**Hand-over: digital high-voltage standard servo**

Visited a hobby brand that sells model cars, helicopters and small robots. They want a standard-size position servo under their own name, made under contract, 20,000 a year. Buyers compare torque, speed and looks at the shop counter.

**What it must do**
- Stall torque 1.08 N·m at 7.4 V and 0.88 N·m at 6.0 V, for short spells. Speed 750 degrees a second at 7.4 V. It must tolerate 8.4 V.
- 180 degrees of commanded travel, and never more than 15 degrees beyond either end, even if the electronics fail.
- Teeth must not strip at stall. A linkage blocked for a minute must not burn it out.
- Free play at the arm: 1 degree at most.

**What it must fit**
- Frame opening 41 x 20.5 mm, entered from above; at most 32 mm deep below the frame's top face.
- Customers' rubber mounting bushes, necks 4.4 mm across and 2.5 mm long, on 48 x 10 mm centres.
- Shaft on the long centre line, 10.3 mm from the middle of that pattern, toward the lead.
- Standard 25-tooth, 5.9 mm arms up to 20 mm long, held by an M3 screw.
- Above the frame, at most 23 mm wide: two may stand side by side.
- 300 mm lead with a JR-pattern plug; command pulse 1520 µs neutral at 333 Hz.

**Other needs**
- At most 65 g without the lead.
- Outdoor dust and splashes; no ingress rating asked.
- The brand's red must show, in a finish that does not chip, with room for a 12 x 12 mm label on top.
- Price aim: 16 dollars ex works.

**The maker** builds small geared drives. Its finest gear hob is module 0.3, and it cannot grind or hone bores as small as 1.5 mm.

---

**What the stall asks of everything**

At 1.08 N·m a 20 mm arm pushes with 1.08 / 0.020 = 54 N. That stall, not normal running, sizes the teeth, pins, bearings and stops. Heat is the second case: at 3 A a 2.25 ohm winding makes 3² x 2.25 = 20 W.

**1. Motor and ratio**

I choose a bought coreless motor, 17 mm across: its light cup winding reverses quickly under a 333 Hz command. It gives 9.5 mN·m at 3 A and 21,000 rpm. Four stages of 10:50, 10:50, 14:31 and 14:41 make 162:1.
- Torque, if the gears pass on 70%: 9.5 x 162 x 0.7 = 1.08 N·m.
- Speed: 21,000 / 162 = 130 rpm, or 777 degrees a second without load.

Three stages would average 5.45:1. Even at module 0.3 their wheels are about 17 mm across and nearly fill the body's width, so all axes stand on its centre line. In a row they outgrow the 41 mm opening. Folded back, they end 10 to 12 mm from the motor's axis, where the motor and a sensor under the output need 8.5 + 5 = 13.5 mm.

**2. Folding the train over three axes**

Laid out in a row, the centres add up to 9 + 9 + 9 + 11 = 38 mm. With half a motor and half an output gear that is about 55 mm, which covers the mounting holes. So the train folds back and forth between the motor's axis (x = -9.7) and a middle axis (x = -0.7), then steps to the output (x = 10.3). Three equal centres of 9.0 mm make this possible.

Putting the motor under the output, below the position sensor, would lower it by 7.5 mm. The depth below the frame would grow from 28.2 to 35.7 mm, over the limit. The motor therefore stands beside the sensor, with the control board flat beneath both.

**3. Teeth that survive a stall**

The first two stages use module 0.3, the finest hob in the shop. The last two use 0.4, where forces are highest. At the output the tooth force is 1.08 / 0.0082 = 132 N, and bending is about 132 / (5.25 x 0.4 x 0.38) = 165 MPa. That rules out plastic.

Steel wheels would add about 1.8 cm³ x 5 g/cm³ = 9 g and take the servo to 66 g. The wheels are 7075-T6 aluminium, nickel plated. The three compound-gear pinions, whose few teeth work hardest, are case-hardened 16MnCr5. The lightly loaded motor pinion is brass.

Each steel pinion's teeth are turned down to a stub and pressed into a splined hole in its wheel. The tooth form carries the torque; the press only centres and holds.

**4. Pins and bearings**

The compound gears run on two fixed 1.5 mm needles, held at both ends. Before the last mesh's losses the third pinion carries 0.40 N·m, or 143 N at its teeth. As a point load on the middle pin that gives 143 x 5.9 x 4.4 / 10.35 / 0.33 = about 1,100 MPa, so the needles are hardened bearing steel. Brass bushes spread the load into the plastic. Ball bearings on these axes would cost more than plain bores, so the price aim keeps them for the output.

The output runs in two MR106 bearings, 10.1 mm apart. With the arm's push 5.3 mm above the upper one, that bearing takes 54 x 15.4 / 10.1 = 82 N from the arm, plus up to 37 N from the teeth. The lower one takes up to 104 N from the teeth plus 28 N from the arm. It sits inside the gear, on a hollow post, which saves height.

**5. One moulding that places the train**

The gear deck carries the motor's pilot, both pin feet, the lower bearing's post and the sensor. The meshes depend mainly on one part and on the cover above it. A domed bridge over the motor pinion holds the second pin on the motor's own axis. The second wheel is a hat that clears this dome.

**6. Sensing at the arm**

A potentiometer hangs under the deck, and its shaft rises through the hollow post into the output gear. Sensing at the motor would miss the play of four meshes. A sprung acetal coupler grips the shaft's flats without play.

**7. Stops that need no electronics**

A 2 mm steel pin in the output gear, 6.1 mm off axis, meets ribs in the top cover 10 degrees beyond each end of travel. The force at stall is 1.08 / 0.0061 = 177 N, so each rib has a buttress.

**8. A metal belt in a plastic case**

An all-plastic case would hold the motor's heat. An all-aluminium one means milling three more hollow, stepped parts, which the price aim does not allow. Only the middle layer is aluminium: a 6063-T6 extrusion that cradles the motor, with heat-conducting silicone in the 0.05 mm gap. Anodising gives it the brand's red, and six shallow grooves run along each long face. The deck and both covers are PA6-GF30.

Four 2 x 30 mm screws clamp the stack from below, with 6.2 mm of thread in the top cover.

**9. Getting into the frame**

The grommet stands 4 mm out from the end of the body. It sits low, its top 5.5 mm above the base, so the servo tilts in lead first. The ears' holes open to their ends through 2.7 mm mouths: the rubber bushes squeeze in sideways and stay.

**10. Current, lead and wires**

The board limits the current to 3 A. After 2 s of overload the controller cuts back to 0.9 A. That holds about 0.32 N·m, with 0.9² x 2.25 = 1.8 W in the winding. Three short wires plug the sensor into the board; the motor's tabs are soldered straight into it.

**How the pieces are made**
- Deck and covers: injection moulded, with 0.6 degrees of draft.
- Middle case: extruded, sawn, milled from both ends, grooved and anodised.
- Wheels: turned, hobbed and plated; the first three are also broached. The output spline is too fine for the hobs, so its flutes are milled on an indexing head.
- Steel pinions: hobbed, and bored to 1.53 mm before hardening, since that bore cannot be ground afterwards. The 0.03 mm of play leaves room for distortion.
- Bushes and motor pinion: turned brass, the pinion also hobbed. Coupler: moulded acetal. Grommet: moulded nitrile rubber. Control board: FR4, on a die-cut foam pad.
- Bought: motor, potentiometer, bearings, needles, stop pin, O-ring, screws, connectors and lead.

**Order of assembly**
1. Press the pinions into their wheels; press the stop pin, coupler and lower bearing into the output gear; press the bushes into deck and cover, and the brass pinion onto the motor.
2. Slide the first gear under the dome and press in both needles while the deck can still be backed.
3. Screw on the motor and the potentiometer.
4. Push the middle case over the siliconed motor. Plug in the sensor, seat board and grommet, and solder the motor's tabs.
5. Fit the second gear, the output gear at neutral, then the third gear. Grease them.
6. Add the upper bearing, O-ring and both covers; drive the four screws.

For service, the second, third and output gears lift out once the top cover is off. The first gear, the motor and the board stay in.

**Check against the brief**
- Torque: 1.08 N·m at 7.4 V by calculation, with no margin. At 6.0 V, 2.5 A gives about 0.90. Both rest on 70% efficiency: to be tested. If they fall short, a stronger motor is needed, as a higher ratio would cost speed.
- Speed: 777 degrees a second before friction, which may take only 27: to be tested.
- Commanded travel 180 degrees, overtravel 10: met by layout; rib strength to be tested. A blow at full speed can exceed the 177 N of stall; its force is still to be worked out.
- Teeth at stall: to be tested. Flank pressure on the second and third wheels is estimated at 1,000 MPa, a little past where 7075 begins to yield. This stays open: both wheels need wider faces, or case-hardened steel for about 2 g more. The third wheel's dish also leaves only 0.12 mm under the tooth roots at its upper face, and must be narrowed.
- Blocked linkage: depends on the controller's cut-back; to be tested.
- Play: estimated at 0.8 degrees from teeth and pins; to be tested. The moulded seats may each lie anywhere in a 0.12 mm zone. An output seat 0.06 mm too far from the middle pin adds 2 x 0.06 x tan 20° / 8.2 = 0.0053 rad, or 0.3 degrees. The second pin's seat, as far out, adds 2 x 0.06 x tan 20° / (6.2 x 2.93) = 0.0024 rad, or 0.14 degrees. That makes over 1.2 degrees, a miss. Before release the moulds must be corrected after the first shots and the seats held to a closer zone, still to be worked out; this costs mould work and some rejects. The model still lacks this closer zone.
- Opening: widest point below the ears 20.32 mm of 20.5, length there 40.42 of 41, met. Tilting in past the grommet: to be tested.
- Depth 28.2 mm of 32; width above the frame under 20.4 mm of 23: met.
- Mounting pattern (48 x 10 mm, 4.4 mm holes, 2.5 mm ears), shaft position (10.3 mm), M3 screw, lead (300 mm) and plug: met. Fit of the milled spline in arms: to be tested.
- Bearing loads: to be confirmed against the supplier's rating.
- 8.4 V supply and the 333 Hz command: to be tested.
- Mass: 57 g of 65 without the lead, met.
- Dust and splashes: to be tested. The shaft has an O-ring, but the case joints are stepped and dry; if they leak, they need a bead of sealant.
- Red finish: anodised; chipping to be tested. Label: the seat, 14.3 x 15.2 mm, takes 12 x 12 mm, met.
- Price: not costed; this is due before release, at 20,000 a year. Moulded covers, a single extruded case layer and plain gear bores serve it.

design.py (build123d, millimetres) builds the pieces and their assembly, and ends with product, the parts list, where each made piece names the folder of its shop programs. Its other words: bodies: what moves as one, the first standing still; joins: how the copies of a body hold; joints: a tree, each at 0 in the pose drawn; flexible: thin and springy; stops: copies that meet at the end of a range; couples: gears, screws, belts and cables; cables: drawn only; order: each copy with the way it comes from, and how far; show: about six seconds of the product at work; yearly: how many are made in a year; spec: the ratings, loads, sizes and flows of such a product; drives: what moves each axis; tolerances: datums, sizes and fits that matter, by piece. Part 1 of 2:

FILE: design.py
"""Digital high-voltage standard servo: a coreless motor, four spur stages and a potentiometer in a case of four layers."""

import math

from build123d import *


# Body
LENGTH, WIDTH, CORNER = 40.3, 20.2, 1.6
BASE_HEIGHT, CASE_HEIGHT, DECK_HEIGHT, COVER_HEIGHT = 2.9, 16.1, 5.2, 13.0
CASE_Z = BASE_HEIGHT
DECK_Z = CASE_Z + CASE_HEIGHT
COVER_Z = DECK_Z + DECK_HEIGHT
DRAFT, INNER_FILLET = 0.6, 0.35  # of the mouldings
FIT = 0.05  # play a side between the layers
LEAD_IN = 0.3
SCREW_X, SCREW_Y, SCREW_HOLE = 17.6, 7.6, 2.2

# Gear stages from the motor on: module, teeth of pinion and wheel, the pinion's profile shift (the wheel has the opposite),
# the pinion's addendum in modules (shortened where its teeth would run to a point), and the backlash taken off each gear
STAGES = [(0.3, 10, 50, 0.35, 0.9, 0.03),  # the same ratio and centres as 12 : 60 at module 0.25, which is finer than the finest hob
          (0.3, 10, 50, 0.35, 0.9, 0.02), (0.4, 14, 31, 0.2, 1, 0.02), (0.4, 14, 41, 0.2, 1, 0.02)]
PRESSURE_ANGLE = 20
PINIONS = [dict(module=m, count=small, shift=x, addendum=a, backlash=j) for m, small, large, x, a, j in STAGES]
WHEELS = [dict(module=m, count=large, shift=-x, addendum=1, backlash=j) for m, small, large, x, a, j in STAGES]
CENTRES = [m * (small + large) / 2 for m, small, large, *rest in STAGES]
RATIOS = [large / small for m, small, large, *rest in STAGES]
OUTPUT_X = 10.3
MIDDLE_X = OUTPUT_X - CENTRES[3]
MOTOR_X = MIDDLE_X - CENTRES[0]
SEAT_POSITION = 0.12  # the zone in which each moulded seat of the train lies
TRAVEL, OVERTRAVEL = 90, 10  # degrees commanded each way from neutral, and from there on to the stops

# Gear pins and their bushes
PIN_D = 1.5
GEAR_BORE = PIN_D + 0.03  # running fit in the pinions, with room for what the quench and the wheel's press take
PIN_BORE = PIN_D + 0.01  # slip fit in the cover's bushes
PIN_SEAT = PIN_D - 0.01  # each pin's foot is pressed into a bush in the deck
MIDDLE_PIN_LENGTH, SECOND_PIN_LENGTH = 13.8, 10.6
BUSH_D, BUSH_LENGTH, DECK_BUSH_LENGTH, BUSH_PRESS, BUSH_BOSS = 3.5, 2.0, 1.8, 0.04, 6.0
END_PLAY, TOP_PLAY, OUTPUT_PLAY = 0.05, 0.15, 0.1  # under each gear, under the cover's bushes, over the upper bearing

# Compound gears: each pinion's teeth are turned down to a stub, which is pressed into a splined hole in its wheel
FIRST_PRESS, STUB_PRESS, TOOTH_EDGE = 0.02, 0.03, 0.1
FIRST_Z, FIRST_FACE, FIRST_PINION_LENGTH = 25.0, 0.8, 3.2
FIRST_BORE, FIRST_PILOT, FIRST_LEAD_IN = 3.0, 2.7, 0.15  # the splines reach in from the bore to the pilot
SECOND_Z, SECOND_FACE, SECOND_PINION_FACE = 26.4, 1.2, 5.6
HAT_D, HAT_HEIGHT, HAT_CHAMFER, HAT_BLEND = 10.0, 4.1, 0.55, 0.2
HAT_ROOM = 7.4
STUB_BORE, STUB_PILOT, STUB_LENGTH = 5.5, 5.1, 1.3
THIRD_FACE, THIRD_PINION_FACE, DISH_D, DISH_FLOOR_D = 2.0, 5.6, 11.0, 10.0
SECOND_PINION_Z = SECOND_Z + HAT_HEIGHT - STUB_LENGTH
THIRD_PINION_Z = FIRST_Z + FIRST_PINION_LENGTH + END_PLAY
THIRD_Z = THIRD_PINION_Z + THIRD_PINION_FACE
MOTOR_PINION_Z, MOTOR_PINION_LENGTH, MOTOR_PINION_BORE = 24.2, 2.0, 1.45
MIDDLE_PIN_Z = FIRST_Z - END_PLAY - DECK_BUSH_LENGTH
SECOND_PIN_Z = SECOND_PINION_Z - END_PLAY - DECK_BUSH_LENGTH
MIDDLE_BUSH_Z = THIRD_Z + STUB_LENGTH + TOP_PLAY
SECOND_BUSH_Z = SECOND_Z + HAT_HEIGHT + SECOND_PINION_FACE + TOP_PLAY

# Output gear
OUTPUT_Z, OUTPUT_LENGTH = 27.0, 18.5
SKIRT_D, SKIRT_HEIGHT, OUTPUT_FACE = 14.0, 1.2, 5.3
SHOULDER_D, SHOULDER_TOP = 7.0, 10.1
SPLINE_D, SPLINE_LENGTH, SPLINE_CHAMFER = 5.9, 3.7, 0.45  # the 25T spline of standard servo arms, with an M3 screw
SPLINE_TEETH, FLUTE_DEPTH, FLUTE_RUN_OUT = 25, 0.3, 0.9  # its flutes are right-angled vees that run out to a point
ARM_SCREW, ARM_SCREW_DEPTH, ARM_TAP_DRILL, ARM_DRILL_DEPTH, ARM_SINK = 3, 6.0, 2.5, 7.5, 3.5
BEARING_BORE, BEARING_D, BEARING_WIDTH = 6, 10, 2.5  # MR106
JOURNAL_D = BEARING_BORE - 0.008  # g6: the upper bearing slides on by hand, so no press force passes through the lower one
BEARING_SEAT = BEARING_D - 0.01  # N7: the lower bearing is pressed into the gear by its outer ring
RELIEF_D, RELIEF_DEPTH = 8.8, 0.3  # keeps a shoulder off the inner ring
POCKET_LENGTH, POCKET_WIDTH, POCKET_CORNER, POCKET_DEPTH = 7.6, 3.9, 1.2, 2.6  # holds the sensor coupler
VENT_D, VENT_R, VENT_TOP = 1.5, 3.4, 6.7
STOP_PIN_D, STOP_PIN_LENGTH, STOP_PIN_R, STOP_PIN_OUT = 2, 6, 6.1, 2.8
OUTPUT_TOP = SKIRT_HEIGHT + OUTPUT_FACE
RELIEF_TOP = BEARING_WIDTH + RELIEF_DEPTH
JOURNAL_TOP = SHOULDER_TOP + BEARING_WIDTH + 1.0  # the O-ring seals on it too
UPPER_BEARING_Z = OUTPUT_Z + SHOULDER_TOP
SEAL_CORD, SEAL_GROOVE_D, SEAL_GROOVE_HEIGHT = 1.0, 7.6, 1.1  # the cord is squeezed by a fifth and fills three quarters of its groove
SEAL_Z = UPPER_BEARING_Z + BEARING_WIDTH + SEAL_CORD / 2

# Motor
MOTOR_D, MOTOR_LENGTH, MOTOR_Z = 17.0, 16.6, 22.0
MOTOR_PILOT_D, MOTOR_PILOT_HEIGHT, MOTOR_SHAFT_D = 6.0, 1.0, 1.5
PILOT_SEAT_D, PILOT_SEAT_BAND = MOTOR_PILOT_D + 0.02, [-0.02, 0.06]  # this seat in the deck sets the first mesh
MOTOR_SCREW, MOTOR_SCREW_LENGTH, MOTOR_SCREW_Y, MOTOR_SCREW_GRIP, MOTOR_THREAD_DEPTH = 1.6, 3, 5.2, 1.2, 2.4
TAB_Y, TAB_LENGTH = 5.5, 2.6

# Potentiometer
POT_D, POT_HEIGHT, POT_Z = 10.0, 5.0, 19.5
POT_NECK_D, POT_NECK_HEIGHT, POT_SHAFT_D, POT_BLADE = 4.0, 6.5, 3.0, 2.0
POT_EAR_Y, POT_EAR_WIDTH, POT_EAR_THICK = 6.8, 3.4, 1.0
POT_LUG_PITCH, POT_LUG_X, POT_LUG_Z = 2.2, -6.8, -4.0
POT_SCREW, POT_SCREW_LENGTH, POT_PILOT, POT_BOSS_D, POT_RIB = 1.7, 4.5, 1.45, 3.4, 0.8

# Sensor coupler: two jaws spring 0.05 each onto the potentiometer's blade, with 18 N; they hold 40 N mm without play, and the wiper asks 2
COUPLER_PRESS, BLADE_GRIP = 0.08, 0.1  # across the pocket, across the blade
JAW_LENGTH, JAW_RELIEF = 5.2, 0.2  # the relief behind each jaw lets it give to the shaft's run-out

# Case screws
CASE_SCREW, CASE_SCREW_LENGTH, CASE_SCREW_Z, CASE_PILOT = 2.0, 30, 1.7, 1.75
HEAD_D, HEAD_HEIGHT, HEAD_ROOM = 3.2, 1.3, 3.4

# Bottom cover
STEP_HEIGHT, STEP_R, BASE_BLEND = 0.8, 2.5, 0.7
BASE_FLOOR, BASE_WALL, BASE_POST_R, BASE_PEG_R, PEG_INSET, SPIGOT_HEIGHT = 1.4, 1.8, 3.4, 2.0, 2.2, 0.6

# Middle case
GROOVES, GROOVE_WIDTH, GROOVE_PITCH, GROOVE_DEPTH, GROOVE_FIRST = 6, 1.25, 2.35, 0.2, 2.4
CASE_WALL, CRADLE_WALL = 1.2, 1.4
CRADLE_BORE = MOTOR_D + 0.1  # heat-conducting, neutral-curing (alkoxy) silicone adhesive fills the 0.05 round the motor: 0.1 K/W into the case
PORT_D, PORT_MOUTH, PORT_LAND_R = 2.3, 1.5, 2.4
RIM_WALL, RIM_CORNER, TOP_RECESS, BOARD_RECESS = 0.9, 1.6, 1.0, 1.7
NOTCH_WIDTH, NOTCH_HEIGHT, NOTCH_DROP = 5.8, 2.6, 0.6  # the grommet's notch reaches up into the case and down into the bottom cover

# Gear deck
LIP_INSET = 0.85
LIP_HEIGHT, CREST_INSET, CREST_HEIGHT, TRAY_INSET, TRAY_FLOOR = 0.8, 1.2, 1.3, 2.0, 5.4
DECK_LAND_R, PLINTH_R, PLINTH_HEIGHT = 2.2, 4.5, 0.3
DECK_WALL, DECK_CEILING, MOTOR_SEAT_D = 1.35, 4.0, 8.6
DOME_D, DOME_ROOM_D, DOME_CEILING, WHEEL_ROOM = 6.6, 4.3, 7.5, 0.25
WINDOW_END, DOME_FLAT = 2.9, 2.8  # from the motor's axis: window and dome end short of the pilot's rim, so its seat backs it on the wheel's side too
POST_D = 7.2

# Top cover
LEDGE_WIDTH, LEDGE_DEPTH, EDGE_BLEND = 0.35, 0.5, 0.2
BAND_LENGTH, BAND_PROUD = 2.2, 0.06  # under each ear a low band wraps the corners
BAND_LEAN = 3  # degrees: the mould's halves shut on each other along the bands' ends
PAD_R, PAD_HEIGHT, PAD_CHAMFER, PAD_START, PAD_RAMP = 9.35, 2.0, 0.8, -15.0, 1.8
LABEL_FROM, LABEL_TO, LABEL_WIDTH, LABEL_DEPTH, LABEL_ARC_R = -12.0, 3.6, 15.2, 0.1, 8.0
BOSS_D, BOSS_HEIGHT, CAP_D, CAP_HEIGHT, SHAFT_HOLE = 13.9, 1.5, 10.3, 0.8, 6.3
EAR_Z, EAR_THICK, EAR_WIDTH, EAR_SPAN, EAR_CORNER = 4.0, 2.5, 18.6, 53.4, 1.3
EAR_HOLE, EAR_MOUTH, EAR_PITCH_X, EAR_PITCH_Y = 4.4, 2.7, 48.0, 10.0  # the standard servo's mounting pattern
RIB_WIDTH, RIB_HEIGHT, RIB_LENGTH = 1.4, 2.2, 5.8
COVER_WALL, COVER_ROOF, COVER_LAND_R, BEARING_BOSS_D = 1.05, 1.2, 1.75, 12.4
STOP_THICK, STOP_FROM, STOP_GAP = 2.0, 5.3, 0.4
BUTTRESS_LENGTH, BUTTRESS_THICK, BUTTRESS_Y = 4.0, 1.2, 6.5

# Board, pad, grommet, lead
BOARD_LENGTH, BOARD_WIDTH, BOARD_THICK, BOARD_CORNER = 29.0, 17.6, 1.0, 1.0
BOARD_TOP = CASE_Z + BOARD_RECESS
BOARD_Z = BOARD_TOP - BOARD_THICK
TAB_HOLE, LEAD_HOLE = 1.5, 0.9
TAB_PADS = [(MOTOR_X, TAB_Y), (MOTOR_X, -TAB_Y)]
LEAD_PADS = [(9.4, y) for y in (-2.0, 0, 2.0)]  # ground, supply, signal
SOCKET_X, SOCKET_Y, SOCKET_PITCH = 10.9, 6.4, 1.0  # JST SH, three ways: 3.3 V, wiper, ground
SOCKET_SIZE, SOCKET_NOSE, SOCKET_KEY, MATED_HEIGHT = (5.0, 2.9, 4.25), (3.8, 1.6, 3.0), 0.4, 6.3
WIRE_D, LOOP_R, LOOP_Z = 0.6, 7.0, 13.6  # the sensor's wires and their service loop
FOAM_LENGTH, FOAM_WIDTH, FOAM_THICK, FOAM_CORNER, FOAM_X = 6.0, 7.0, 3.2, 1.0, -11.3  # squeezed to 2.2
CORE_D, LEAD_Z = 1.3, 3.9  # lead and grommet lie low, so that the body tilts into the standard 41 x 20.5 opening
FLANGE_WIDTH, FLANGE_LIP, FLANGE_OUT, FLANGE_IN = 7.4, 0.8, 1.4, 1.0
SNOUT_LENGTH, SNOUT_ROOT, SNOUT_TIP = 2.6, (6.4, 3.1), (5.5, 2.9)
NECK_SQUEEZE = 0.3  # the bottom cover presses the grommet's neck by this much, so that it grips the lead
PLUG_LENGTH, PLUG_WIDTH, PLUG_THICK, PLUG_PITCH, PLUG_ENTRY = 14.0, 7.9, 2.6, 2.54, 3.0  # JR servo plug
PLUG_X = 56.0  # the lead is 300 long; it is drawn short

ON_FLOOR = (Align.CENTER, Align.CENTER, Align.MIN)
SCREW_PLACES = [(i * SCREW_X, j * SCREW_Y) for i in (-1, 1) for j in (-1, 1)]


def tip_diameter(module, count, shift, addendum, **rest):
    return module * (count + 2 * addendum + 2 * shift)


def drill_point(d):
    """Height of a 118 degree drill's cone."""
    return d / 2 / math.tan(math.radians(59))


def level(z, down=False):
    """A sketch plane at height z, facing up or down."""
    return Plane((0, 0, z), x_dir=(1, 0, 0), z_dir=(0, 0, -1 if down else 1))


def outline(z, inset=0.0, corner=None, lands=0.0, down=False):
    """The body's plan at height z, set in all round; lands: a round land of that radius is left at each corner screw."""
    with BuildSketch(level(z, down)) as plan:
        RectangleRounded(LENGTH - 2 * inset, WIDTH - 2 * inset, corner or max(CORNER - inset, 0.4))
        if lands:
            add(corner_lands(0, lands), mode=Mode.SUBTRACT)
    return plan.sketch


def corner_lands(z, radius, within=None):
    """Four lands, each round about its screw and running out to the corner; within: the plan that bounds them."""
    with BuildSketch(level(z)) as lands:
        with GridLocations(2 * (SCREW_X + 3), 2 * (SCREW_Y + 3), 2, 2):
            RectangleRounded(2 * (radius + 3), 2 * (radius + 3), radius)
        if within:
            add(within, mode=Mode.INTERSECT)
    return lands.sketch


def half_section(*points):
    """A turned profile from (diameter, z) corners."""
    with BuildSketch(Plane.XZ) as section:
        with BuildLine():
            Polyline([(d / 2, z) for d, z in points], close=True)
        make_face()
    return section.sketch


def drilled(d, depth):
    """What a drill takes out: its full diameter from z = 0 up to depth, and its point below."""
    with BuildPart() as hole:
        revolve(half_section((0, -drill_point(d)), (d, 0), (d, depth), (0, depth)), Axis.Z)
    return hole.part


def tooth_gaps(z, module, count, shift, backlash, **rest):
    """The gaps between involute teeth at height z; a tooth points along +x."""
    angle = math.radians(PRESSURE_ANGLE)
    pitch = module * count / 2
    base, root, top = pitch * math.cos(angle), pitch + (shift - 1.25) * module, pitch + (shift + 1.05) * module
    involute = lambda a: math.tan(a) - a
    half_tooth = (module * (math.pi / 2 + 2 * shift * math.tan(angle)) - backlash) / (2 * pitch) + involute(angle)
    half_gap = lambda r: math.pi / count - half_tooth + involute(math.acos(min(base / r, 1)))
    foot_r = root + 0.2 * module
    start = max(base, foot_r)
    radii = [start + (top - start) * (k / 4) ** 1.5 for k in range(5)]
    with BuildSketch() as gap:
        with BuildLine():
            for side in (1, -1):
                flank = [(r * math.cos(half_gap(r)), side * r * math.sin(half_gap(r))) for r in radii]
                foot = (foot_r * math.cos(half_gap(start)), side * foot_r * math.sin(half_gap(start)))
                Spline(flank)
                Line(flank[-1], (top + module, 0))
                if foot_r < base:
                    Line(foot, flank[0])
            ThreePointArc(foot, (root, 0), (foot[0], -foot[1]))
        make_face()
    with BuildSketch(level(z)) as gaps:
        with PolarLocations(0, count, start_angle=180 / count):
            add(gap.sketch)
    return gaps.sketch


def meshing(gear, toward, mate, mate_turn):
    """The angle at which a gear meshes with its mate, which lies in the direction toward (degrees) and stands at mate_turn."""
    past = (toward + 180 - mate_turn) * mate["count"] / 360
    return (toward + (past - 0.5) * 360 / gear["count"]) % (360 / gear["count"])


# With the output at neutral, each pinion stands at the angle that meshes; the wheels stand at 0
PINION_TURNS = [meshing(PINIONS[k], toward, WHEELS[k], 0) for k, toward in enumerate((0, 180, 0, 0))]


def splined_hole(stage, bore):
    """The hole in a wheel that takes the stub of that stage's pinion: the wheel's metal stands in the gaps of its teeth."""
    with BuildSketch() as hole:
        Circle(bore / 2)
        add(tooth_gaps(0, **PINIONS[stage]), rotation=PINION_TURNS[stage], mode=Mode.SUBTRACT)
    return hole.sketch


def grommet_seat():
    """The floor of the bottom cover's notch: narrow for the grommet's neck, wide for its inner flange."""
    with BuildSketch(level(BASE_HEIGHT - NOTCH_DROP)) as seat:
        with Locations((LENGTH / 2 - CASE_WALL, 0)):
            Rectangle(2 * CASE_WALL, NOTCH_WIDTH, align=(Align.MIN, Align.CENTER))
            Rectangle(FLANGE_IN + 0.4, FLANGE_WIDTH + 0.4, align=(Align.MAX, Align.CENTER))
    return seat.sketch


def make_bottom_cover():
    with BuildPart() as cover:
        extrude(outline(BASE_HEIGHT, down=True), BASE_HEIGHT, taper=DRAFT)
        fillet(cover.edges().group_by(Axis.Z)[0], BASE_BLEND)
        extrude(outline(BASE_HEIGHT, RIM_WALL + FIT, RIM_CORNER), SPIGOT_HEIGHT)
        chamfer(cover.edges().group_by(Axis.Z)[-1], 0.2)
        top = BASE_HEIGHT + SPIGOT_HEIGHT
        extrude(outline(top, BASE_WALL, lands=BASE_POST_R, down=True), top - BASE_FLOOR, taper=DRAFT, mode=Mode.SUBTRACT)
        fillet(cover.edges().filter_by_position(Axis.Z, BASE_FLOOR - 0.01, BASE_FLOOR + 0.01), INNER_FILLET)
        # Half pegs stand on the middle case's lands: each screw is borne by the rim outside it and a peg inside it
        extrude(corner_lands(BASE_HEIGHT, BASE_PEG_R, within=outline(BASE_HEIGHT, PEG_INSET)), BOARD_RECESS)
        # The spigot stops short of the corners, where it would leave a sliver outside each screw
        with BuildSketch(level(BASE_HEIGHT)):
            add(corner_lands(0, SCREW_HOLE / 2 + 0.3))
            add(outline(0, PEG_INSET), mode=Mode.SUBTRACT)
        extrude(amount=SPIGOT_HEIGHT, mode=Mode.SUBTRACT)
        # Corner steps and seats for the screw heads
        extrude(corner_lands(0, STEP_R), STEP_HEIGHT, mode=Mode.SUBTRACT)
        with Locations(level(0, down=True)), Locations(*SCREW_PLACES):
            CounterBoreHole(SCREW_HOLE / 2, HEAD_ROOM / 2, CASE_SCREW_Z)
        # The spigot stops either side of the grommet
        with Locations((LENGTH / 2, 0, BASE_HEIGHT)):
            Box(3 * BASE_WALL, FLANGE_WIDTH + 0.4, SPIGOT_HEIGHT, align=ON_FLOOR, mode=Mode.SUBTRACT)
        extrude(grommet_seat(), NOTCH_DROP, mode=Mode.SUBTRACT)
    return cover.part


def case_section(bore=CRADLE_BORE):
    """The extruded profile: a cradle for the motor, a room for the electronics and four open screw ports."""
    with BuildSketch() as room:
        add(outline(0, CASE_WALL, lands=PORT_LAND_R))
        with Locations((MOTOR_X, 0)):
            Circle(CRADLE_BORE / 2 + CRADLE_WALL, mode=Mode.SUBTRACT)
            Rectangle(LENGTH, WIDTH, align=(Align.MAX, Align.CENTER), mode=Mode.SUBTRACT)
        fillet(room.vertices().group_by(Axis.X)[0], 1.0)
        fillet([v for v in room.vertices() if abs(v.X - SCREW_X + PORT_LAND_R) < 0.01 and abs(v.Y) > SCREW_Y + 0.1 or v.X > SCREW_X + 0.1], 0.5)
    with BuildSketch() as section:
        add(outline(0))
        add(room.sketch, mode=Mode.SUBTRACT)
        with Locations((MOTOR_X, 0)):
            Circle(bore / 2, mode=Mode.SUBTRACT)
        for x, y in SCREW_PLACES:
            inward = math.degrees(math.atan2(-y, (MOTOR_X if x < 0 else OUTPUT_X) - x))
            with Locations((x, y)):
                Circle(PORT_D / 2, mode=Mode.SUBTRACT)
                Rectangle(3, PORT_MOUTH, rotation=inward, align=(Align.MIN, Align.CENTER), mode=Mode.SUBTRACT)
    return section.sketch


def make_middle_case():
    with BuildPart() as case:
        extrude(case_section(), CASE_HEIGHT)
        # Recesses for the deck's pegs and for the board
        extrude(outline(CASE_HEIGHT, RIM_WALL, RIM_CORNER, down=True), TOP_RECESS, mode=Mode.SUBTRACT)
        extrude(outline(0, RIM_WALL, RIM_CORNER), BOARD_RECESS, mode=Mode.SUBTRACT)
        with Locations((MOTOR_X, 0, CASE_HEIGHT - TOP_RECESS - LEAD_IN)):
            Cone(CRADLE_BORE / 2, CRADLE_BORE / 2 + LEAD_IN, LEAD_IN, align=ON_FLOOR, mode=Mode.SUBTRACT)
        # Notch for the grommet
        with Locations((LENGTH / 2, 0, 0)):
            Box(3 * CASE_WALL, NOTCH_WIDTH, NOTCH_HEIGHT, align=ON_FLOOR, mode=Mode.SUBTRACT)
        # Cooling grooves in both long faces
        with Locations([(0, side * WIDTH / 2, GROOVE_FIRST + k * GROOVE_PITCH) for side in (-1, 1) for k in range(GROOVES)]):
            Box(LENGTH, 2 * GROOVE_DEPTH, GROOVE_WIDTH, mode=Mode.SUBTRACT)
    return case.part


def pinion_room():
    """The room for the motor pinion under the deck's dome, with the window through which the first wheel reaches it."""
    seat, window = MOTOR_Z - DECK_Z, MIDDLE_X - tip_diameter(**WHEELS[0]) / 2 - WHEEL_ROOM
    with BuildPart() as room:
        with BuildSketch(level(seat)):
            with Locations((MOTOR_X, 0)):
                Circle(DOME_ROOM_D / 2)
            with Locations((window, 0)):
                Rectangle(MOTOR_X + WINDOW_END - window, DOME_D + 0.2, align=(Align.MIN, Align.CENTER))
            with Locations((MOTOR_X, 0)):
                Circle(DOME_D / 2 + 0.15, mode=Mode.INTERSECT)
        extrude(amount=DOME_CEILING - seat, taper=DRAFT)
    return room.part


def make_gear_deck():
    seat, post_top = MOTOR_Z - DECK_Z, OUTPUT_Z - DECK_Z
    bush_floor, dome_floor = MIDDLE_PIN_Z - DECK_Z, SECOND_PIN_Z - DECK_Z
    with BuildPart() as deck:
        extrude(outline(0), DECK_HEIGHT, taper=DRAFT)
        # Stepped lip that locates the top cover, and the tray inside it
        extrude(outline(DECK_HEIGHT, LIP_INSET + FIT), LIP_HEIGHT)
        chamfer(deck.edges().group_by(Axis.Z)[-1], 0.15)
        extrude(outline(DECK_HEIGHT, CREST_INSET), CREST_HEIGHT)
        extrude(outline(TRAY_FLOOR, TRAY_INSET, lands=DECK_LAND_R), CREST_HEIGHT, mode=Mode.SUBTRACT)
        # Hollow underside; the corner posts go on as pegs, which stand on the middle case's lands
        extrude(outline(0, DECK_WALL, lands=DECK_LAND_R), DECK_CEILING, taper=DRAFT, mode=Mode.SUBTRACT)
        fillet(deck.edges().filter_by_position(Axis.Z, DECK_CEILING - 0.01, DECK_CEILING + 0.01), INNER_FILLET)
        extrude(corner_lands(0, DECK_LAND_R, within=outline(0, RIM_WALL + FIT, RIM_CORNER)), -TOP_RECESS)
        # Plinth on the tray's floor
        with BuildSketch(level(TRAY_FLOOR)):
            with Locations(((MOTOR_X + OUTPUT_X) / 2, 0)):
                SlotCenterToCenter(OUTPUT_X - MOTOR_X, 2 * PLINTH_R)
        extrude(amount=PLINTH_HEIGHT)
        # Seat for the motor's face, and the dome over its pinion, which carries the second gear's pin
        with BuildSketch(level(seat)):
            with Locations((MOTOR_X, 0)):
                Circle(MOTOR_SEAT_D / 2)
                SlotCenterToCenter(2 * MOTOR_SCREW_Y, HEAD_ROOM + 2, rotation=90)
        extrude(amount=DECK_CEILING - seat)
        with BuildSketch(level(TRAY_FLOOR)):
            with Locations((MOTOR_X, 0)):
                Circle(DOME_D / 2)
            with Locations((MOTOR_X + DOME_FLAT, 0)):
                Rectangle(DOME_D, DOME_D, align=(Align.MIN, Align.CENTER), mode=Mode.SUBTRACT)
        extrude(amount=dome_floor + DECK_BUSH_LENGTH - 0.2 - TRAY_FLOOR, taper=DRAFT)
        # Boss for the middle pin's bush, and the seats of both bushes
        with Locations((MIDDLE_X, 0, bush_floor - 0.8)):
            Cylinder(BUSH_BOSS / 2, DECK_BUSH_LENGTH + 0.7, align=ON_FLOOR)
        with Locations((MIDDLE_X, 0, bush_floor), (MOTOR_X, 0, dome_floor)):
            Cylinder((BUSH_D - BUSH_PRESS) / 2, DECK_BUSH_LENGTH, align=ON_FLOOR, mode=Mode.SUBTRACT)
        # Hollow post for the lower bearing, flatted to clear the first wheel
        with BuildSketch(level(TRAY_FLOOR)):
            with Locations((OUTPUT_X, 0)):
                Circle(POST_D / 2)
            with Locations((OUTPUT_X - BEARING_BORE / 2 - 0.1, 0)):
                Rectangle(POST_D, POST_D, align=(Align.MAX, Align.CENTER), mode=Mode.SUBTRACT)
        extrude(amount=post_top - TRAY_FLOOR)
        with Locations((OUTPUT_X, 0, post_top)):
            Cylinder(BEARING_BORE / 2, BEARING_WIDTH, align=ON_FLOOR)
        chamfer(deck.edges().group_by(Axis.Z)[-1], 0.2)
        with BuildSketch(level(DECK_CEILING)):
            with Locations((OUTPUT_X, 0)):
                Circle(POT_NECK_D / 2 + FIT)
        extrude(amount=post_top + BEARING_WIDTH - DECK_CEILING, taper=DRAFT, mode=Mode.SUBTRACT)
        # Bosses for the potentiometer, each tied to the wall by a thin rib
        with BuildSketch(level(POT_Z - DECK_Z)):
            with Locations((OUTPUT_X, 0)), GridLocations(0, 2 * POT_EAR_Y, 1, 2):
                Circle(POT_BOSS_D / 2)
            with Locations((OUTPUT_X, 0)), GridLocations(0, WIDTH - 2 * DECK_WALL, 1, 2):
                Rectangle(POT_RIB, DECK_WALL)
        extrude(amount=DECK_CEILING - POT_Z + DECK_Z, taper=-DRAFT)
        with Locations(level(POT_Z - DECK_Z, down=True)), Locations((OUTPUT_X, POT_EAR_Y), (OUTPUT_X, -POT_EAR_Y)):
            Hole(POT_PILOT / 2, POT_SCREW_LENGTH - POT_EAR_THICK + 0.5)
        # Motor pilot, room for the pinion, window for the first wheel
        with Locations((MOTOR_X, 0, seat)):
            Cylinder(PILOT_SEAT_D / 2, MOTOR_PILOT_HEIGHT + 0.2, align=ON_FLOOR, mode=Mode.SUBTRACT)
        add(pinion_room(), mode=Mode.SUBTRACT)
        # Screw holes
        with Locations((MOTOR_X, MOTOR_SCREW_Y, seat + MOTOR_SCREW_GRIP), (MOTOR_X, -MOTOR_SCREW_Y, seat + MOTOR_SCREW_GRIP)):
            Cylinder(HEAD_ROOM / 2, 2, align=ON_FLOOR, mode=Mode.SUBTRACT)
            Hole(MOTOR_SCREW / 2 + 0.1, MOTOR_SCREW_GRIP)
        with Locations(*SCREW_PLACES):
            Hole(SCREW_HOLE / 2)
    return deck.part


def pad_body(z, height, radius, start, bevel):
    """The raised pad of the top cover, or the room in it: round about the output, with a ramp at the motor's end."""
    with BuildPart() as pad:
        with BuildSketch(level(z)):
            with Locations((OUTPUT_X - LENGTH / 2, 0)):
                SlotCenterToCenter(LENGTH, 2 * radius)
        extrude(amount=height)
        chamfer(pad.edges().group_by(Axis.Z)[-1], bevel)
        split(bisect_by=Plane((start, 0, z), z_dir=(PAD_HEIGHT, 0, -PAD_RAMP)))
    return pad.part


def ears():
    """Both ears, with their open holes and blended upper edges."""
    with BuildPart() as plate:
        with BuildSketch(level(EAR_Z)):
            RectangleRounded(EAR_SPAN, EAR_WIDTH, EAR_CORNER)
            with GridLocations(EAR_PITCH_X, EAR_PITCH_Y, 2, 2):
                Circle(EAR_HOLE / 2, mode=Mode.SUBTRACT)
            with GridLocations(EAR_SPAN, EAR_PITCH_Y, 2, 2):
                Rectangle(EAR_SPAN - EAR_PITCH_X, EAR_MOUTH, mode=Mode.SUBTRACT)
        extrude(amount=EAR_THICK)
        fillet(plate.edges().group_by(Axis.Z)[-1], EDGE_BLEND)
    return plate.part


def stop_ribs(z, width):
    """Two ribs, whose faces the stop pin meets a little beyond the commanded travel; together they span that width."""
    with BuildSketch(level(z)) as ribs:
        for side in (-1, 1):
            with Locations(Location((OUTPUT_X, 0, 0), side * (TRAVEL + OVERTRAVEL))), Locations((0, side * (STOP_PIN_D + STOP_THICK) / 2)):
                Rectangle(WIDTH, STOP_THICK, align=(Align.MIN, Align.CENTER))
        Rectangle(LENGTH, width, mode=Mode.INTERSECT)
        with Locations((OUTPUT_X, 0)):
            Circle(STOP_FROM, mode=Mode.SUBTRACT)
    return ribs.sketch


def between_bands():
    """The stretch of the long walls that lies between the bands, from the rim up to the ears."""
    with BuildPart() as stretch:
        with BuildSketch(Plane.XZ):
            with Locations((0, EAR_Z)):
                Trapezoid(LENGTH - 2 * BAND_LENGTH, EAR_Z, 90 - BAND_LEAN, rotation=180, align=(Align.CENTER, Align.MIN))
        extrude(amount=2 * WIDTH, both=True)
    return stretch.part


def make_top_cover():
    pad_top, ceiling = COVER_HEIGHT + PAD_HEIGHT, COVER_HEIGHT - COVER_ROOF
    pad_ceiling, bearing = pad_top - COVER_ROOF, UPPER_BEARING_Z - COVER_Z
    with BuildPart() as cover:
        # The bands under the ears are drafted downward, the walls upward; a narrow ledge runs round the shoulder
        extrude(outline(EAR_Z, -BAND_PROUD, down=True), EAR_Z, taper=DRAFT)
        add(between_bands(), mode=Mode.SUBTRACT)
        extrude(outline(0), COVER_HEIGHT - LEDGE_DEPTH, taper=DRAFT)
        extrude(outline(COVER_HEIGHT - LEDGE_DEPTH, LEDGE_WIDTH), LEDGE_DEPTH)
        fillet(cover.edges().group_by(Axis.Z)[-1], EDGE_BLEND)
        # Ears and their ribs
        add(ears())
        with BuildSketch(Plane.XZ):
            with Locations((0, EAR_Z + EAR_THICK)):
                Trapezoid(LENGTH + 2 * RIB_LENGTH, RIB_HEIGHT + 0.1, math.degrees(math.atan2(RIB_HEIGHT, RIB_LENGTH)), align=(Align.CENTER, Align.MIN))
        extrude(amount=RIB_WIDTH / 2, both=True)
        # Pad with the label's seat; bearing boss and seal cap
        add(pad_body(COVER_HEIGHT, PAD_HEIGHT, PAD_R, PAD_START, PAD_CHAMFER))
        with BuildSketch(level(pad_top)):
            with Locations(((LABEL_FROM + LABEL_TO) / 2, 0)):
                RectangleRounded(LABEL_TO - LABEL_FROM, LABEL_WIDTH, 1.0)
            with Locations((OUTPUT_X, 0)):
                Circle(LABEL_ARC_R, mode=Mode.SUBTRACT)
        extrude(amount=-LABEL_DEPTH, mode=Mode.SUBTRACT)
        for d, z, height in ((BOSS_D, pad_top, BOSS_HEIGHT), (CAP_D, pad_top + BOSS_HEIGHT, CAP_HEIGHT)):
            with Locations((OUTPUT_X, 0, z)):
                Cylinder(d / 2, height, align=ON_FLOOR)
            fillet(cover.edges().group_by(Axis.Z)[-1], EDGE_BLEND)
        # Gear room and the rebate for the deck's lip
        extrude(outline(0, LIP_INSET), LIP_HEIGHT + FIT, mode=Mode.SUBTRACT)
        extrude(outline(0, COVER_WALL), CREST_HEIGHT, mode=Mode.SUBTRACT)
        extrude(outline(CREST_HEIGHT, COVER_WALL, lands=COVER_LAND_R), ceiling - CREST_HEIGHT, taper=DRAFT, mode=Mode.SUBTRACT)
        fillet(cover.edges().filter_by_position(Axis.Z, ceiling - 0.01, ceiling + 0.01), INNER_FILLET)
        add(pad_body(ceiling, PAD_HEIGHT, PAD_R - COVER_ROOF, PAD_START + 0.6, PAD_CHAMFER / 2), mode=Mode.SUBTRACT)
        with BuildSketch(level(CREST_HEIGHT)):
            with Locations(*SCREW_PLACES):
                Circle(CASE_PILOT / 2)
        extrude(amount=ceiling - CREST_HEIGHT - 1, taper=DRAFT, mode=Mode.SUBTRACT)
        # Bosses for the pins' bushes
        for x, z in ((MIDDLE_X, MIDDLE_BUSH_Z - COVER_Z), (MOTOR_X, SECOND_BUSH_Z - COVER_Z)):
            with Locations((x, 0, z + 0.1)):
                Cylinder(BUSH_BOSS / 2, pad_ceiling - z - 0.1, align=ON_FLOOR)
            with Locations((x, 0, z)):
                Cylinder((BUSH_D - BUSH_PRESS) / 2, BUSH_LENGTH, align=ON_FLOOR, mode=Mode.SUBTRACT)
        # Two ribs that the stop pin meets
        stop_z = OUTPUT_Z + OUTPUT_TOP + STOP_GAP - COVER_Z
        extrude(stop_ribs(stop_z, WIDTH - 1.4 * COVER_WALL), ceiling - stop_z)
        extrude(stop_ribs(ceiling, 2 * (PAD_R - COVER_ROOF) + 0.2), PAD_HEIGHT)
        # A buttress behind each rib takes the stall torque into the roof
        with BuildSketch(level(stop_z)):
            with Locations((OUTPUT_X - STOP_PIN_D / 2 - STOP_THICK - BUTTRESS_LENGTH / 2, 0)), GridLocations(0, 2 * BUTTRESS_Y, 1, 2):
                Rectangle(BUTTRESS_LENGTH + 0.2, BUTTRESS_THICK)
        extrude(amount=pad_ceiling - stop_z)
        # Seat of the upper bearing, groove of the O-ring, hole for the shaft
        with Locations((OUTPUT_X, 0, bearing)):
            Cylinder(BEARING_BOSS_D / 2, pad_ceiling - bearing, align=ON_FLOOR)
        seat_top = bearing + BEARING_WIDTH + OUTPUT_PLAY
        revolve(Pos(OUTPUT_X, 0) * half_section(
            (0, bearing), (BEARING_D + 2 * LEAD_IN, bearing), (BEARING_D, bearing + LEAD_IN), (BEARING_D, seat_top), (RELIEF_D, seat_top),
            (SEAL_GROOVE_D, seat_top + 0.2), (SEAL_GROOVE_D, seat_top + SEAL_GROOVE_HEIGHT), (SHAFT_HOLE, seat_top + SEAL_GROOVE_HEIGHT),
            (SHAFT_HOLE, seat_top + 3), (0, seat_top + 3)), Axis((OUTPUT_X, 0, 0), (0, 0, 1)), mode=Mode.SUBTRACT)
    return cover.part


def make_motor_pinion():
    tip, top = tip_diameter(**PINIONS[0]), MOTOR_PINION_LENGTH
    with BuildPart() as pinion:
        revolve(half_section((MOTOR_PINION_BORE, 0), (tip, 0), (tip, top - 0.2), (tip - 0.4, top), (MOTOR_PINION_BORE, top)), Axis.Z)
        extrude(tooth_gaps(0, **PINIONS[0]), top, mode=Mode.SUBTRACT)
    return pinion.part


def stub_pinion(gear, stub, stub_length, face, lead_in=LEAD_IN):
    """A steel pinion standing on a stub of that diameter."""
    tip, top, mouth = tip_diameter(**gear), stub_length + face, GEAR_BORE + 2 * lead_in
    with BuildPart() as pinion:
        revolve(half_section((GEAR_BORE, lead_in), (mouth, 0), (stub - 2 * TOOTH_EDGE, 0), (stub, TOOTH_EDGE), (stub, stub_length), (tip, stub_length),
                             (tip, top - TOOTH_EDGE), (tip - 2 * TOOTH_EDGE, top), (mouth, top), (GEAR_BORE, top - lead_in)), Axis.Z)
        extrude(tooth_gaps(0, **gear), top, mode=Mode.SUBTRACT)
    return pinion.part


def make_first_pinion():
    return stub_pinion(PINIONS[1], FIRST_BORE + FIRST_PRESS, FIRST_FACE, FIRST_PINION_LENGTH - FIRST_FACE, FIRST_LEAD_IN)


def make_second_pinion():
    return stub_pinion(PINIONS[2], STUB_BORE + STUB_PRESS, STUB_LENGTH, SECOND_PINION_FACE)


def make_third_pinion():
    return stub_pinion(PINIONS[3], STUB_BORE + STUB_PRESS, STUB_LENGTH, THIRD_PINION_FACE)


def make_first_wheel():
    tip = tip_diameter(**WHEELS[0])
    with BuildPart() as wheel:
        revolve(half_section((FIRST_PILOT, 0), (tip, 0), (tip, FIRST_FACE - TOOTH_EDGE), (tip - 2 * TOOTH_EDGE, FIRST_FACE), (FIRST_PILOT, FIRST_FACE)), Axis.Z)
        extrude(splined_hole(1, FIRST_BORE), FIRST_FACE, mode=Mode.SUBTRACT)
        extrude(tooth_gaps(0, **WHEELS[0]), FIRST_FACE, mode=Mode.SUBTRACT)
    return wheel.part


def make_second_wheel():
    tip, ceiling = tip_diameter(**WHEELS[1]), HAT_HEIGHT - STUB_LENGTH
    with BuildPart() as wheel:
        revolve(half_section((HAT_ROOM, 0), (tip, 0), (tip, SECOND_FACE - TOOTH_EDGE), (tip - 2 * TOOTH_EDGE, SECOND_FACE), (HAT_D, SECOND_FACE),
                             (HAT_D, HAT_HEIGHT - HAT_CHAMFER), (HAT_D - 2 * HAT_CHAMFER, HAT_HEIGHT), (STUB_PILOT, HAT_HEIGHT),
                             (STUB_PILOT, ceiling), (HAT_ROOM, ceiling)), Axis.Z)
        fillet(wheel.edges().filter_by_position(Axis.Z, SECOND_FACE - 0.01, SECOND_FACE + 0.01).sort_by(SortBy.LENGTH)[0], HAT_BLEND)
        extrude(splined_hole(2, STUB_BORE), HAT_HEIGHT, mode=Mode.SUBTRACT)
        extrude(tooth_gaps(0, **WHEELS[1]), SECOND_FACE, mode=Mode.SUBTRACT)
    return wheel.part


def make_third_wheel():
    tip = tip_diameter(**WHEELS[2])
    with BuildPart() as wheel:
        revolve(half_section((STUB_PILOT, 0), (tip, 0), (tip, THIRD_FACE - TOOTH_EDGE), (tip - 2 * TOOTH_EDGE, THIRD_FACE), (DISH_D, THIRD_FACE),
                             (DISH_FLOOR_D, STUB_LENGTH), (STUB_PILOT, STUB_LENGTH)), Axis.Z)
        extrude(splined_hole(3, STUB_BORE), STUB_LENGTH, mode=Mode.SUBTRACT)
        extrude(tooth_gaps(0, **WHEELS[2]), THIRD_FACE, mode=Mode.SUBTRACT)
    return wheel.part


def spline_flute():
    """One flute of the spline, open toward +x; the origin is its root, where the run-out begins."""
    reach, run_out = FLUTE_DEPTH + 0.05, Vector(FLUTE_DEPTH, 0, -FLUTE_RUN_OUT)
    with BuildPart() as flute:
        with BuildSketch() as vee:
            Polygon((0, 0), (reach, -reach), (reach, reach), align=None)
        extrude(vee.sketch, SPLINE_LENGTH)
        extrude(vee.sketch, 1.1 * run_out.length, dir=run_out.normalized())
    return flute.part


def make_output_gear():
    tip, top = tip_diameter(**WHEELS[3]), OUTPUT_LENGTH
    sink = (ARM_SINK - ARM_SCREW) / 2
    with BuildPart() as gear:
        revolve(half_section(
            (0, RELIEF_TOP), (RELIEF_D, RELIEF_TOP), (RELIEF_D, BEARING_WIDTH), (BEARING_SEAT, BEARING_WIDTH), (BEARING_SEAT, LEAD_IN), (BEARING_SEAT + 2 * LEAD_IN, 0),
            (SKIRT_D, 0), (SKIRT_D, SKIRT_HEIGHT), (tip, SKIRT_HEIGHT), (tip, OUTPUT_TOP - TOOTH_EDGE), (tip - 2 * TOOTH_EDGE, OUTPUT_TOP),
            (SHOULDER_D, OUTPUT_TOP), (SHOULDER_D, SHOULDER_TOP), (JOURNAL_D, SHOULDER_TOP), (JOURNAL_D, JOURNAL_TOP), (SPLINE_D, JOURNAL_TOP + 0.2),
            (SPLINE_D, top - SPLINE_CHAMFER), (SPLINE_D - 2 * SPLINE_CHAMFER, top), (ARM_SINK, top), (ARM_SCREW, top - sink),
            (ARM_SCREW, top - ARM_SCREW_DEPTH), (ARM_TAP_DRILL, top - ARM_SCREW_DEPTH), (ARM_TAP_DRILL, top - ARM_DRILL_DEPTH),
            (0, top - ARM_DRILL_DEPTH - drill_point(ARM_TAP_DRILL))), Axis.Z)
        extrude(tooth_gaps(SKIRT_HEIGHT, **WHEELS[3]), OUTPUT_FACE, mode=Mode.SUBTRACT)
        with Locations((0, 0, top - SPLINE_LENGTH)), PolarLocations(SPLINE_D / 2 - FLUTE_DEPTH, SPLINE_TEETH):
            add(spline_flute(), mode=Mode.SUBTRACT)
        # Pocket for the sensor coupler
        with BuildSketch(level(RELIEF_TOP)):
            RectangleRounded(POCKET_LENGTH, POCKET_WIDTH, POCKET_CORNER)
        extrude(amount=POCKET_DEPTH, mode=Mode.SUBTRACT)
        # Vent, drilled from below until its point breaks out at the foot of the shoulder
        with Locations(Location((0, -VENT_R, VENT_TOP), (180, 0, 0))):
            add(drilled(VENT_D, VENT_TOP), mode=Mode.SUBTRACT)
        # Hole for the grooved stop pin
        with Locations((STOP_PIN_R, 0, OUTPUT_TOP + STOP_PIN_OUT - STOP_PIN_LENGTH)):
            add(drilled(STOP_PIN_D, STOP_PIN_LENGTH), mode=Mode.SUBTRACT)
    return gear.part


def make_sensor_coupler():
    """Its ends are pressed into the output gear; the jaws between them grip the potentiometer's blade, which enters from below."""
    width = POCKET_WIDTH + COUPLER_PRESS
    with BuildPart() as coupler:
        with BuildSketch():
            RectangleRounded(POCKET_LENGTH, width, POCKET_CORNER)
        extrude(amount=POCKET_DEPTH)
        chamfer(coupler.edges().group_by(Axis.Z)[-1], LEAD_IN)
        with BuildSketch():
            RectangleRounded(JAW_LENGTH, POT_BLADE - BLADE_GRIP, 0.5)
        extrude(amount=POCKET_DEPTH, mode=Mode.SUBTRACT)
        chamfer(coupler.faces().sort_by(Axis.Z)[0].inner_wires()[0].edges(), LEAD_IN)
        with BuildSketch():
            with GridLocations(0, width, 1, 2):
                SlotOverall(JAW_LENGTH, 2 * JAW_RELIEF)
        extrude(amount=POCKET_DEPTH, mode=Mode.SUBTRACT)
    return coupler.part


def bush(bore, length):
    """Its outside is knurled; the pin enters at z = 0."""
    with BuildPart() as sleeve:
        revolve(half_section((bore, LEAD_IN), (bore + 2 * LEAD_IN, 0), (BUSH_D, 0), (BUSH_D, length - LEAD_IN), (BUSH_D - LEAD_IN, length), (bore, length)), Axis.Z)
    return sleeve.part


def make_pin_bush():
    return bush(PIN_BORE, BUSH_LENGTH)


def make_deck_bush():
    return bush(PIN_SEAT, DECK_BUSH_LENGTH)

def make_control_board():
    with BuildPart() as board:
        with BuildSketch() as plan:
            Rectangle(BOARD_LENGTH, BOARD_WIDTH)
            chamfer(plan.vertices(), BOARD_CORNER)
            for pads, d in ((TAB_PADS, TAB_HOLE), (LEAD_PADS, LEAD_HOLE)):
                with Locations(*pads):
                    Circle(d / 2, mode=Mode.SUBTRACT)
        extrude(amount=BOARD_THICK)
    return board.part


def make_foam_pad():
    with BuildPart() as pad:
        with BuildSketch():
            RectangleRounded(FOAM_LENGTH, FOAM_WIDTH, FOAM_CORNER)
        extrude(amount=FOAM_THICK)
    return pad.part


def make_grommet():
    """Its origin is the middle of the lead, at the outside of the case's wall."""
    floor, roof = CASE_Z - NOTCH_DROP - LEAD_Z, CASE_Z + NOTCH_HEIGHT - LEAD_Z
    with BuildPart() as grommet:
        # Outer flange, neck and inner flange
        for x, length, width, low, high, corner in ((0, FLANGE_OUT, FLANGE_WIDTH, floor - NECK_SQUEEZE, roof, 0.6),
                                                    (-CASE_WALL, CASE_WALL, NOTCH_WIDTH, floor - NECK_SQUEEZE, roof, 0.3),
                                                    (-CASE_WALL - FLANGE_IN, FLANGE_IN, FLANGE_WIDTH, floor, roof + FLANGE_LIP, 0.6)):
            with BuildSketch(Plane.YZ.offset(x)):
                with Locations((0, (low + high) / 2)):
                    RectangleRounded(width, high - low, corner)
            extrude(amount=length)
        for x, (width, height) in ((FLANGE_OUT, SNOUT_ROOT), (FLANGE_OUT + SNOUT_LENGTH, SNOUT_TIP)):
            with BuildSketch(Plane.YZ.offset(x)):
                RectangleRounded(width, height, 0.8)
        loft()
        with BuildSketch(Plane.YZ):
            SlotCenterToCenter(2 * CORE_D, CORE_D)
        extrude(amount=10, both=True, mode=Mode.SUBTRACT)
    return grommet.part


# Bought parts

def make_motor():
    """Steel can, fixed magnet and end plug with two tabs; the origin is the middle of the mounting face."""
    end = -MOTOR_LENGTH
    with BuildPart() as motor:
        revolve(half_section((1.54, MOTOR_PILOT_HEIGHT), (MOTOR_PILOT_D - 0.4, MOTOR_PILOT_HEIGHT), (MOTOR_PILOT_D, MOTOR_PILOT_HEIGHT - 0.2), (MOTOR_PILOT_D, 0),
                             (MOTOR_D - 0.8, 0), (MOTOR_D, -0.4), (MOTOR_D, end + 0.3), (MOTOR_D - 0.6, end), (4, end), (4, end - 0.4), (0, end - 0.4),
                             (0, end + 0.6), (4.4, end + 0.6), (4.4, end + 2), (15, end + 2), (15, -3), (13, -3), (13, end + 3.6), (1.54, end + 3.6)), Axis.Z)
        with Locations((0, MOTOR_SCREW_Y), (0, -MOTOR_SCREW_Y)):
            Hole(MOTOR_SCREW / 2, MOTOR_THREAD_DEPTH)
        with Locations((0, TAB_Y, end - TAB_LENGTH), (0, -TAB_Y, end - TAB_LENGTH)):
            Box(1.2, 0.3, TAB_LENGTH, align=ON_FLOOR)
    return motor.part


def make_motor_rotor():
    """Shaft, commutator and cup winding."""
    end, top = -MOTOR_LENGTH, MOTOR_PINION_Z + MOTOR_PINION_LENGTH - MOTOR_Z
    with BuildPart() as rotor:
        revolve(half_section((0, top), (MOTOR_SHAFT_D - 0.3, top), (MOTOR_SHAFT_D, top - 0.15), (MOTOR_SHAFT_D, end + 3.3), (13.4, end + 3.3), (13.4, -3.4),
                             (14.6, -3.4), (14.6, end + 2.3), (3, end + 2.3), (3, end + 0.7), (0, end + 0.7)), Axis.Z)
    return rotor.part


def make_potentiometer():
    with BuildPart() as pot:
        revolve(half_section((0, -POT_HEIGHT), (POT_D, -POT_HEIGHT), (POT_D, 0), (POT_NECK_D, 0), (POT_NECK_D, POT_NECK_HEIGHT - 0.2),
                             (POT_NECK_D - 0.4, POT_NECK_HEIGHT), (POT_SHAFT_D + 0.04, POT_NECK_HEIGHT), (POT_SHAFT_D + 0.04, -1.5), (8.4, -1.5),
                             (8.4, -3.5), (0, -3.5)), Axis.Z)
        with BuildSketch():
            SlotCenterToCenter(2 * POT_EAR_Y, POT_EAR_WIDTH, rotation=90)
            Circle(POT_NECK_D / 2, mode=Mode.SUBTRACT)
            with GridLocations(0, 2 * POT_EAR_Y, 1, 2):
                Circle(POT_SCREW / 2 + 0.1, mode=Mode.SUBTRACT)
        extrude(amount=-POT_EAR_THICK)
        with Locations((POT_LUG_X, 0, POT_LUG_Z)), GridLocations(0, POT_LUG_PITCH, 1, 3):
            Box(3, 1.0, 0.3, align=(Align.MIN, Align.CENTER, Align.CENTER))
    return pot.part


def make_potentiometer_shaft():
    top, blade = OUTPUT_Z + RELIEF_TOP + POCKET_DEPTH - 0.3 - POT_Z, OUTPUT_Z + BEARING_WIDTH - 0.2 - POT_Z
    with BuildPart() as shaft:
        revolve(half_section((0, top), (POT_SHAFT_D, top), (POT_SHAFT_D, -1.55), (8, -1.55), (8, -3.45), (0, -3.45)), Axis.Z)
        with Locations((0, 0, blade)), GridLocations(0, POT_BLADE + 1, 1, 2):
            Box(POT_SHAFT_D, 1, top - blade, align=ON_FLOOR, mode=Mode.SUBTRACT)
        chamfer(shaft.edges().group_by(Axis.Z)[-1], LEAD_IN)
    return shaft.part


def plug_nose(z, tight=0.0):
    """The section of the sensor plug's nose, with a key at one corner."""
    with BuildSketch(level(z)) as nose:
        Rectangle(SOCKET_NOSE[0] + tight, SOCKET_NOSE[1] + tight)
        chamfer(nose.vertices().group_by(Axis.X)[0].sort_by(Axis.Y)[0], SOCKET_KEY)
    return nose.sketch


def make_sensor_socket():
    with BuildPart() as socket:
        Box(*SOCKET_SIZE, align=ON_FLOOR)
        extrude(plug_nose(SOCKET_SIZE[2]), -SOCKET_NOSE[2], mode=Mode.SUBTRACT)
        chamfer(socket.faces().sort_by(Axis.Z)[-1].inner_wires()[0].edges(), LEAD_IN)
    return socket.part


def make_sensor_plug():
    """Its origin is the socket's; the three wires enter from above."""
    length, width, height = SOCKET_SIZE
    with BuildPart() as plug:
        with Locations((0, 0, height)):
            Box(length, width, MATED_HEIGHT - height, align=ON_FLOOR)
        extrude(plug_nose(height, tight=0.02), 0.1 - SOCKET_NOSE[2])
        with Locations((0, 0, MATED_HEIGHT)), GridLocations(SOCKET_PITCH, 0, 3, 1):
            Box(WIRE_D + 0.1, 1.2, 3, mode=Mode.SUBTRACT)
    return plug.part


def make_bearing_inner():
    with BuildPart() as ring:
        revolve(half_section((BEARING_BORE + 0.2, 0), (7.1, 0), (7.1, BEARING_WIDTH), (BEARING_BORE + 0.2, BEARING_WIDTH),
                             (BEARING_BORE, BEARING_WIDTH - 0.1), (BEARING_BORE, 0.1)), Axis.Z)
    return ring.part


def make_bearing_outer():
    """The outer ring, with balls and cage as one band"""
    with BuildPart() as ring:
        revolve(half_section((8.9, 0), (BEARING_D - 0.2, 0), (BEARING_D, 0.1), (BEARING_D, BEARING_WIDTH - 0.1), (BEARING_D - 0.2, BEARING_WIDTH),
                             (8.9, BEARING_WIDTH), (8.9, BEARING_WIDTH - 0.3), (7.14, BEARING_WIDTH - 0.3), (7.14, 0.3), (8.9, 0.3)), Axis.Z)
    return ring.part


def make_o_ring():
    with BuildPart() as ring:
        Torus((BEARING_BORE + SEAL_CORD) / 2 - 0.05, SEAL_CORD / 2)
    return ring.part


def dowel(d, length):
    with BuildPart() as pin:
        Cylinder(d / 2, length, align=ON_FLOOR)
        chamfer(pin.edges().filter_by(GeomType.CIRCLE), d / 10)
    return pin.part


def make_stop_pin():
    """Grooved pin: the grooves swell its lower half, which grips a drilled hole."""
    d, length = STOP_PIN_D, STOP_PIN_LENGTH
    with BuildPart() as pin:
        revolve(half_section((0, 0), (d - 0.4, 0), (d + 0.02, 0.4), (d + 0.02, length / 2 - 0.2), (d, length / 2), (d, length - 0.2), (d - 0.4, length), (0, length)), Axis.Z)
    return pin.part


def pan_screw(d, length):
    """Cross-recessed pan head screw; the origin is under the head."""
    with BuildPart() as screw:
        Cylinder(HEAD_D / 2, HEAD_HEIGHT, align=ON_FLOOR)
        fillet(screw.edges().group_by(Axis.Z)[-1], 0.5)
        with Locations((0, 0, -length)):
            Cylinder(d / 2, length, align=ON_FLOOR)
        chamfer(screw.edges().group_by(Axis.Z)[0], 0.2)
        with BuildSketch(level(HEAD_HEIGHT)):
            Rectangle(1.9, 0.45)
            Rectangle(0.45, 1.9)
        extrude(amount=-0.8, mode=Mode.SUBTRACT)
    return screw.part


def make_plug():
    """The lead enters at the origin; the three sockets open toward +y, and two bevels key it."""
    with BuildPart() as plug:
        with BuildSketch(Plane.XZ) as section:
            Rectangle(PLUG_WIDTH, PLUG_THICK, align=(Align.CENTER, Align.MIN))
            chamfer(section.vertices().group_by(Axis.Y)[-1], 0.6)
        extrude(amount=-PLUG_LENGTH)
        with Locations([(k * PLUG_PITCH, PLUG_LENGTH, PLUG_THICK / 2) for k in (-1, 0, 1)]):
            Box(1.0, 12, 1.0, mode=Mode.SUBTRACT)
        with Locations([(k * PLUG_PITCH, 0, PLUG_THICK / 2) for k in (-1, 0, 1)]):
            Box(CORE_D + 0.3, 2 * PLUG_ENTRY, CORE_D + 0.3, mode=Mode.SUBTRACT)
        with Locations([(k * PLUG_PITCH, 8, PLUG_THICK) for k in (-1, 0, 1)]):
            Box(1.4, 3, 0.8, mode=Mode.SUBTRACT)
    return plug.part


FLIP = Rot(180, 0, 0)

if __name__ == "__main__":
    deck_bush, pin_bush, inner_ring, outer_ring = make_deck_bush(), make_pin_bush(), make_bearing_inner(), make_bearing_outer()
    case_screw, motor_screw, pot_screw = pan_screw(CASE_SCREW, CASE_SCREW_LENGTH), pan_screw(MOTOR_SCREW, MOTOR_SCREW_LENGTH), pan_screw(POT_SCREW, POT_SCREW_LENGTH)
    assembly = Compound(children=[
        Location((0, 0, 0)) * make_bottom_cover(),  # Bottom cover-1
        Location((0, 0, CASE_Z)) * make_middle_case(),  # Middle case-1
        Location((0, 0, DECK_Z)) * make_gear_deck(),  # Gear deck-1
        Location((0, 0, COVER_Z)) * make_top_cover(),  # Top cover-1
        *[Location((x, y, CASE_SCREW_Z)) * FLIP * case_screw for x, y in SCREW_PLACES],  # Case screw
        Location((MOTOR_X, 0, MOTOR_Z)) * make_motor(),  # Motor-1
        Location((MOTOR_X, 0, MOTOR_Z)) * make_motor_rotor(),  # Motor rotor-1
        *[Location((MOTOR_X, side * MOTOR_SCREW_Y, MOTOR_Z + MOTOR_SCREW_GRIP)) * motor_screw for side in (-1, 1)],  # Motor screw
        Location((MOTOR_X, 0, MOTOR_PINION_Z), PINION_TURNS[0]) * make_motor_pinion(),  # Motor pinion-1
        Location((MIDDLE_X, 0, FIRST_Z)) * make_first_wheel(),  # First wheel-1
        Location((MIDDLE_X, 0, FIRST_Z), PINION_TURNS[1]) * make_first_pinion(),  # First pinion-1
        Location((MOTOR_X, 0, SECOND_Z)) * make_second_wheel(),  # Second wheel-1
        Location((MOTOR_X, 0, SECOND_PINION_Z), PINION_TURNS[2]) * make_second_pinion(),  # Second pinion-1
        Location((MIDDLE_X, 0, THIRD_Z)) * make_third_wheel(),  # Third wheel-1
        Location((MIDDLE_X, 0, THIRD_Z + STUB_LENGTH), PINION_TURNS[3]) * FLIP * make_third_pinion(),  # Third pinion-1
        Location((OUTPUT_X, 0, OUTPUT_Z)) * make_output_gear(),  # Output gear-1
        Location((OUTPUT_X + STOP_PIN_R, 0, OUTPUT_Z + OUTPUT_TOP + STOP_PIN_OUT - STOP_PIN_LENGTH)) * make_stop_pin(),  # Stop pin-1
        Location((OUTPUT_X, 0, OUTPUT_Z + RELIEF_TOP)) * make_sensor_coupler(),  # Sensor coupler-1
        Location((MIDDLE_X, 0, MIDDLE_PIN_Z)) * dowel(PIN_D, MIDDLE_PIN_LENGTH),  # Middle pin-1
        Location((MOTOR_X, 0, SECOND_PIN_Z)) * dowel(PIN_D, SECOND_PIN_LENGTH),  # Second pin-1
        Location((MIDDLE_X, 0, MIDDLE_PIN_Z + DECK_BUSH_LENGTH)) * FLIP * deck_bush,  # Deck bush-1
        Location((MOTOR_X, 0, SECOND_PIN_Z + DECK_BUSH_LENGTH)) * FLIP * deck_bush,  # Deck bush-2
        Location((MIDDLE_X, 0, MIDDLE_BUSH_Z)) * pin_bush,  # Pin bush-1
        Location((MOTOR_X, 0, SECOND_BUSH_Z)) * pin_bush,  # Pin bush-2
        *[Location((OUTPUT_X, 0, z)) * inner_ring for z in (OUTPUT_Z, UPPER_BEARING_Z)],  # Bearing inner ring
        *[Location((OUTPUT_X, 0, z)) * outer_ring for z in (OUTPUT_Z, UPPER_BEARING_Z)],  # Bearing outer ring
        Location((OUTPUT_X, 0, SEAL_Z)) * make_o_ring(),  # O-ring-1
        Location((OUTPUT_X, 0, POT_Z)) * make_potentiometer(),  # Potentiometer-1
        Location((OUTPUT_X, 0, POT_Z)) * make_potentiometer_shaft(),  # Potentiometer shaft-1
        *[Location((OUTPUT_X, side * POT_EAR_Y, POT_Z - POT_EAR_THICK)) * FLIP * pot_screw for side in (-1, 1)],  # Potentiometer screw
        Location((0, 0, BOARD_Z)) * make_control_board(),  # Control board-1
        Location((SOCKET_X, SOCKET_Y, BOARD_TOP)) * make_sensor_socket(),  # Sensor socket-1
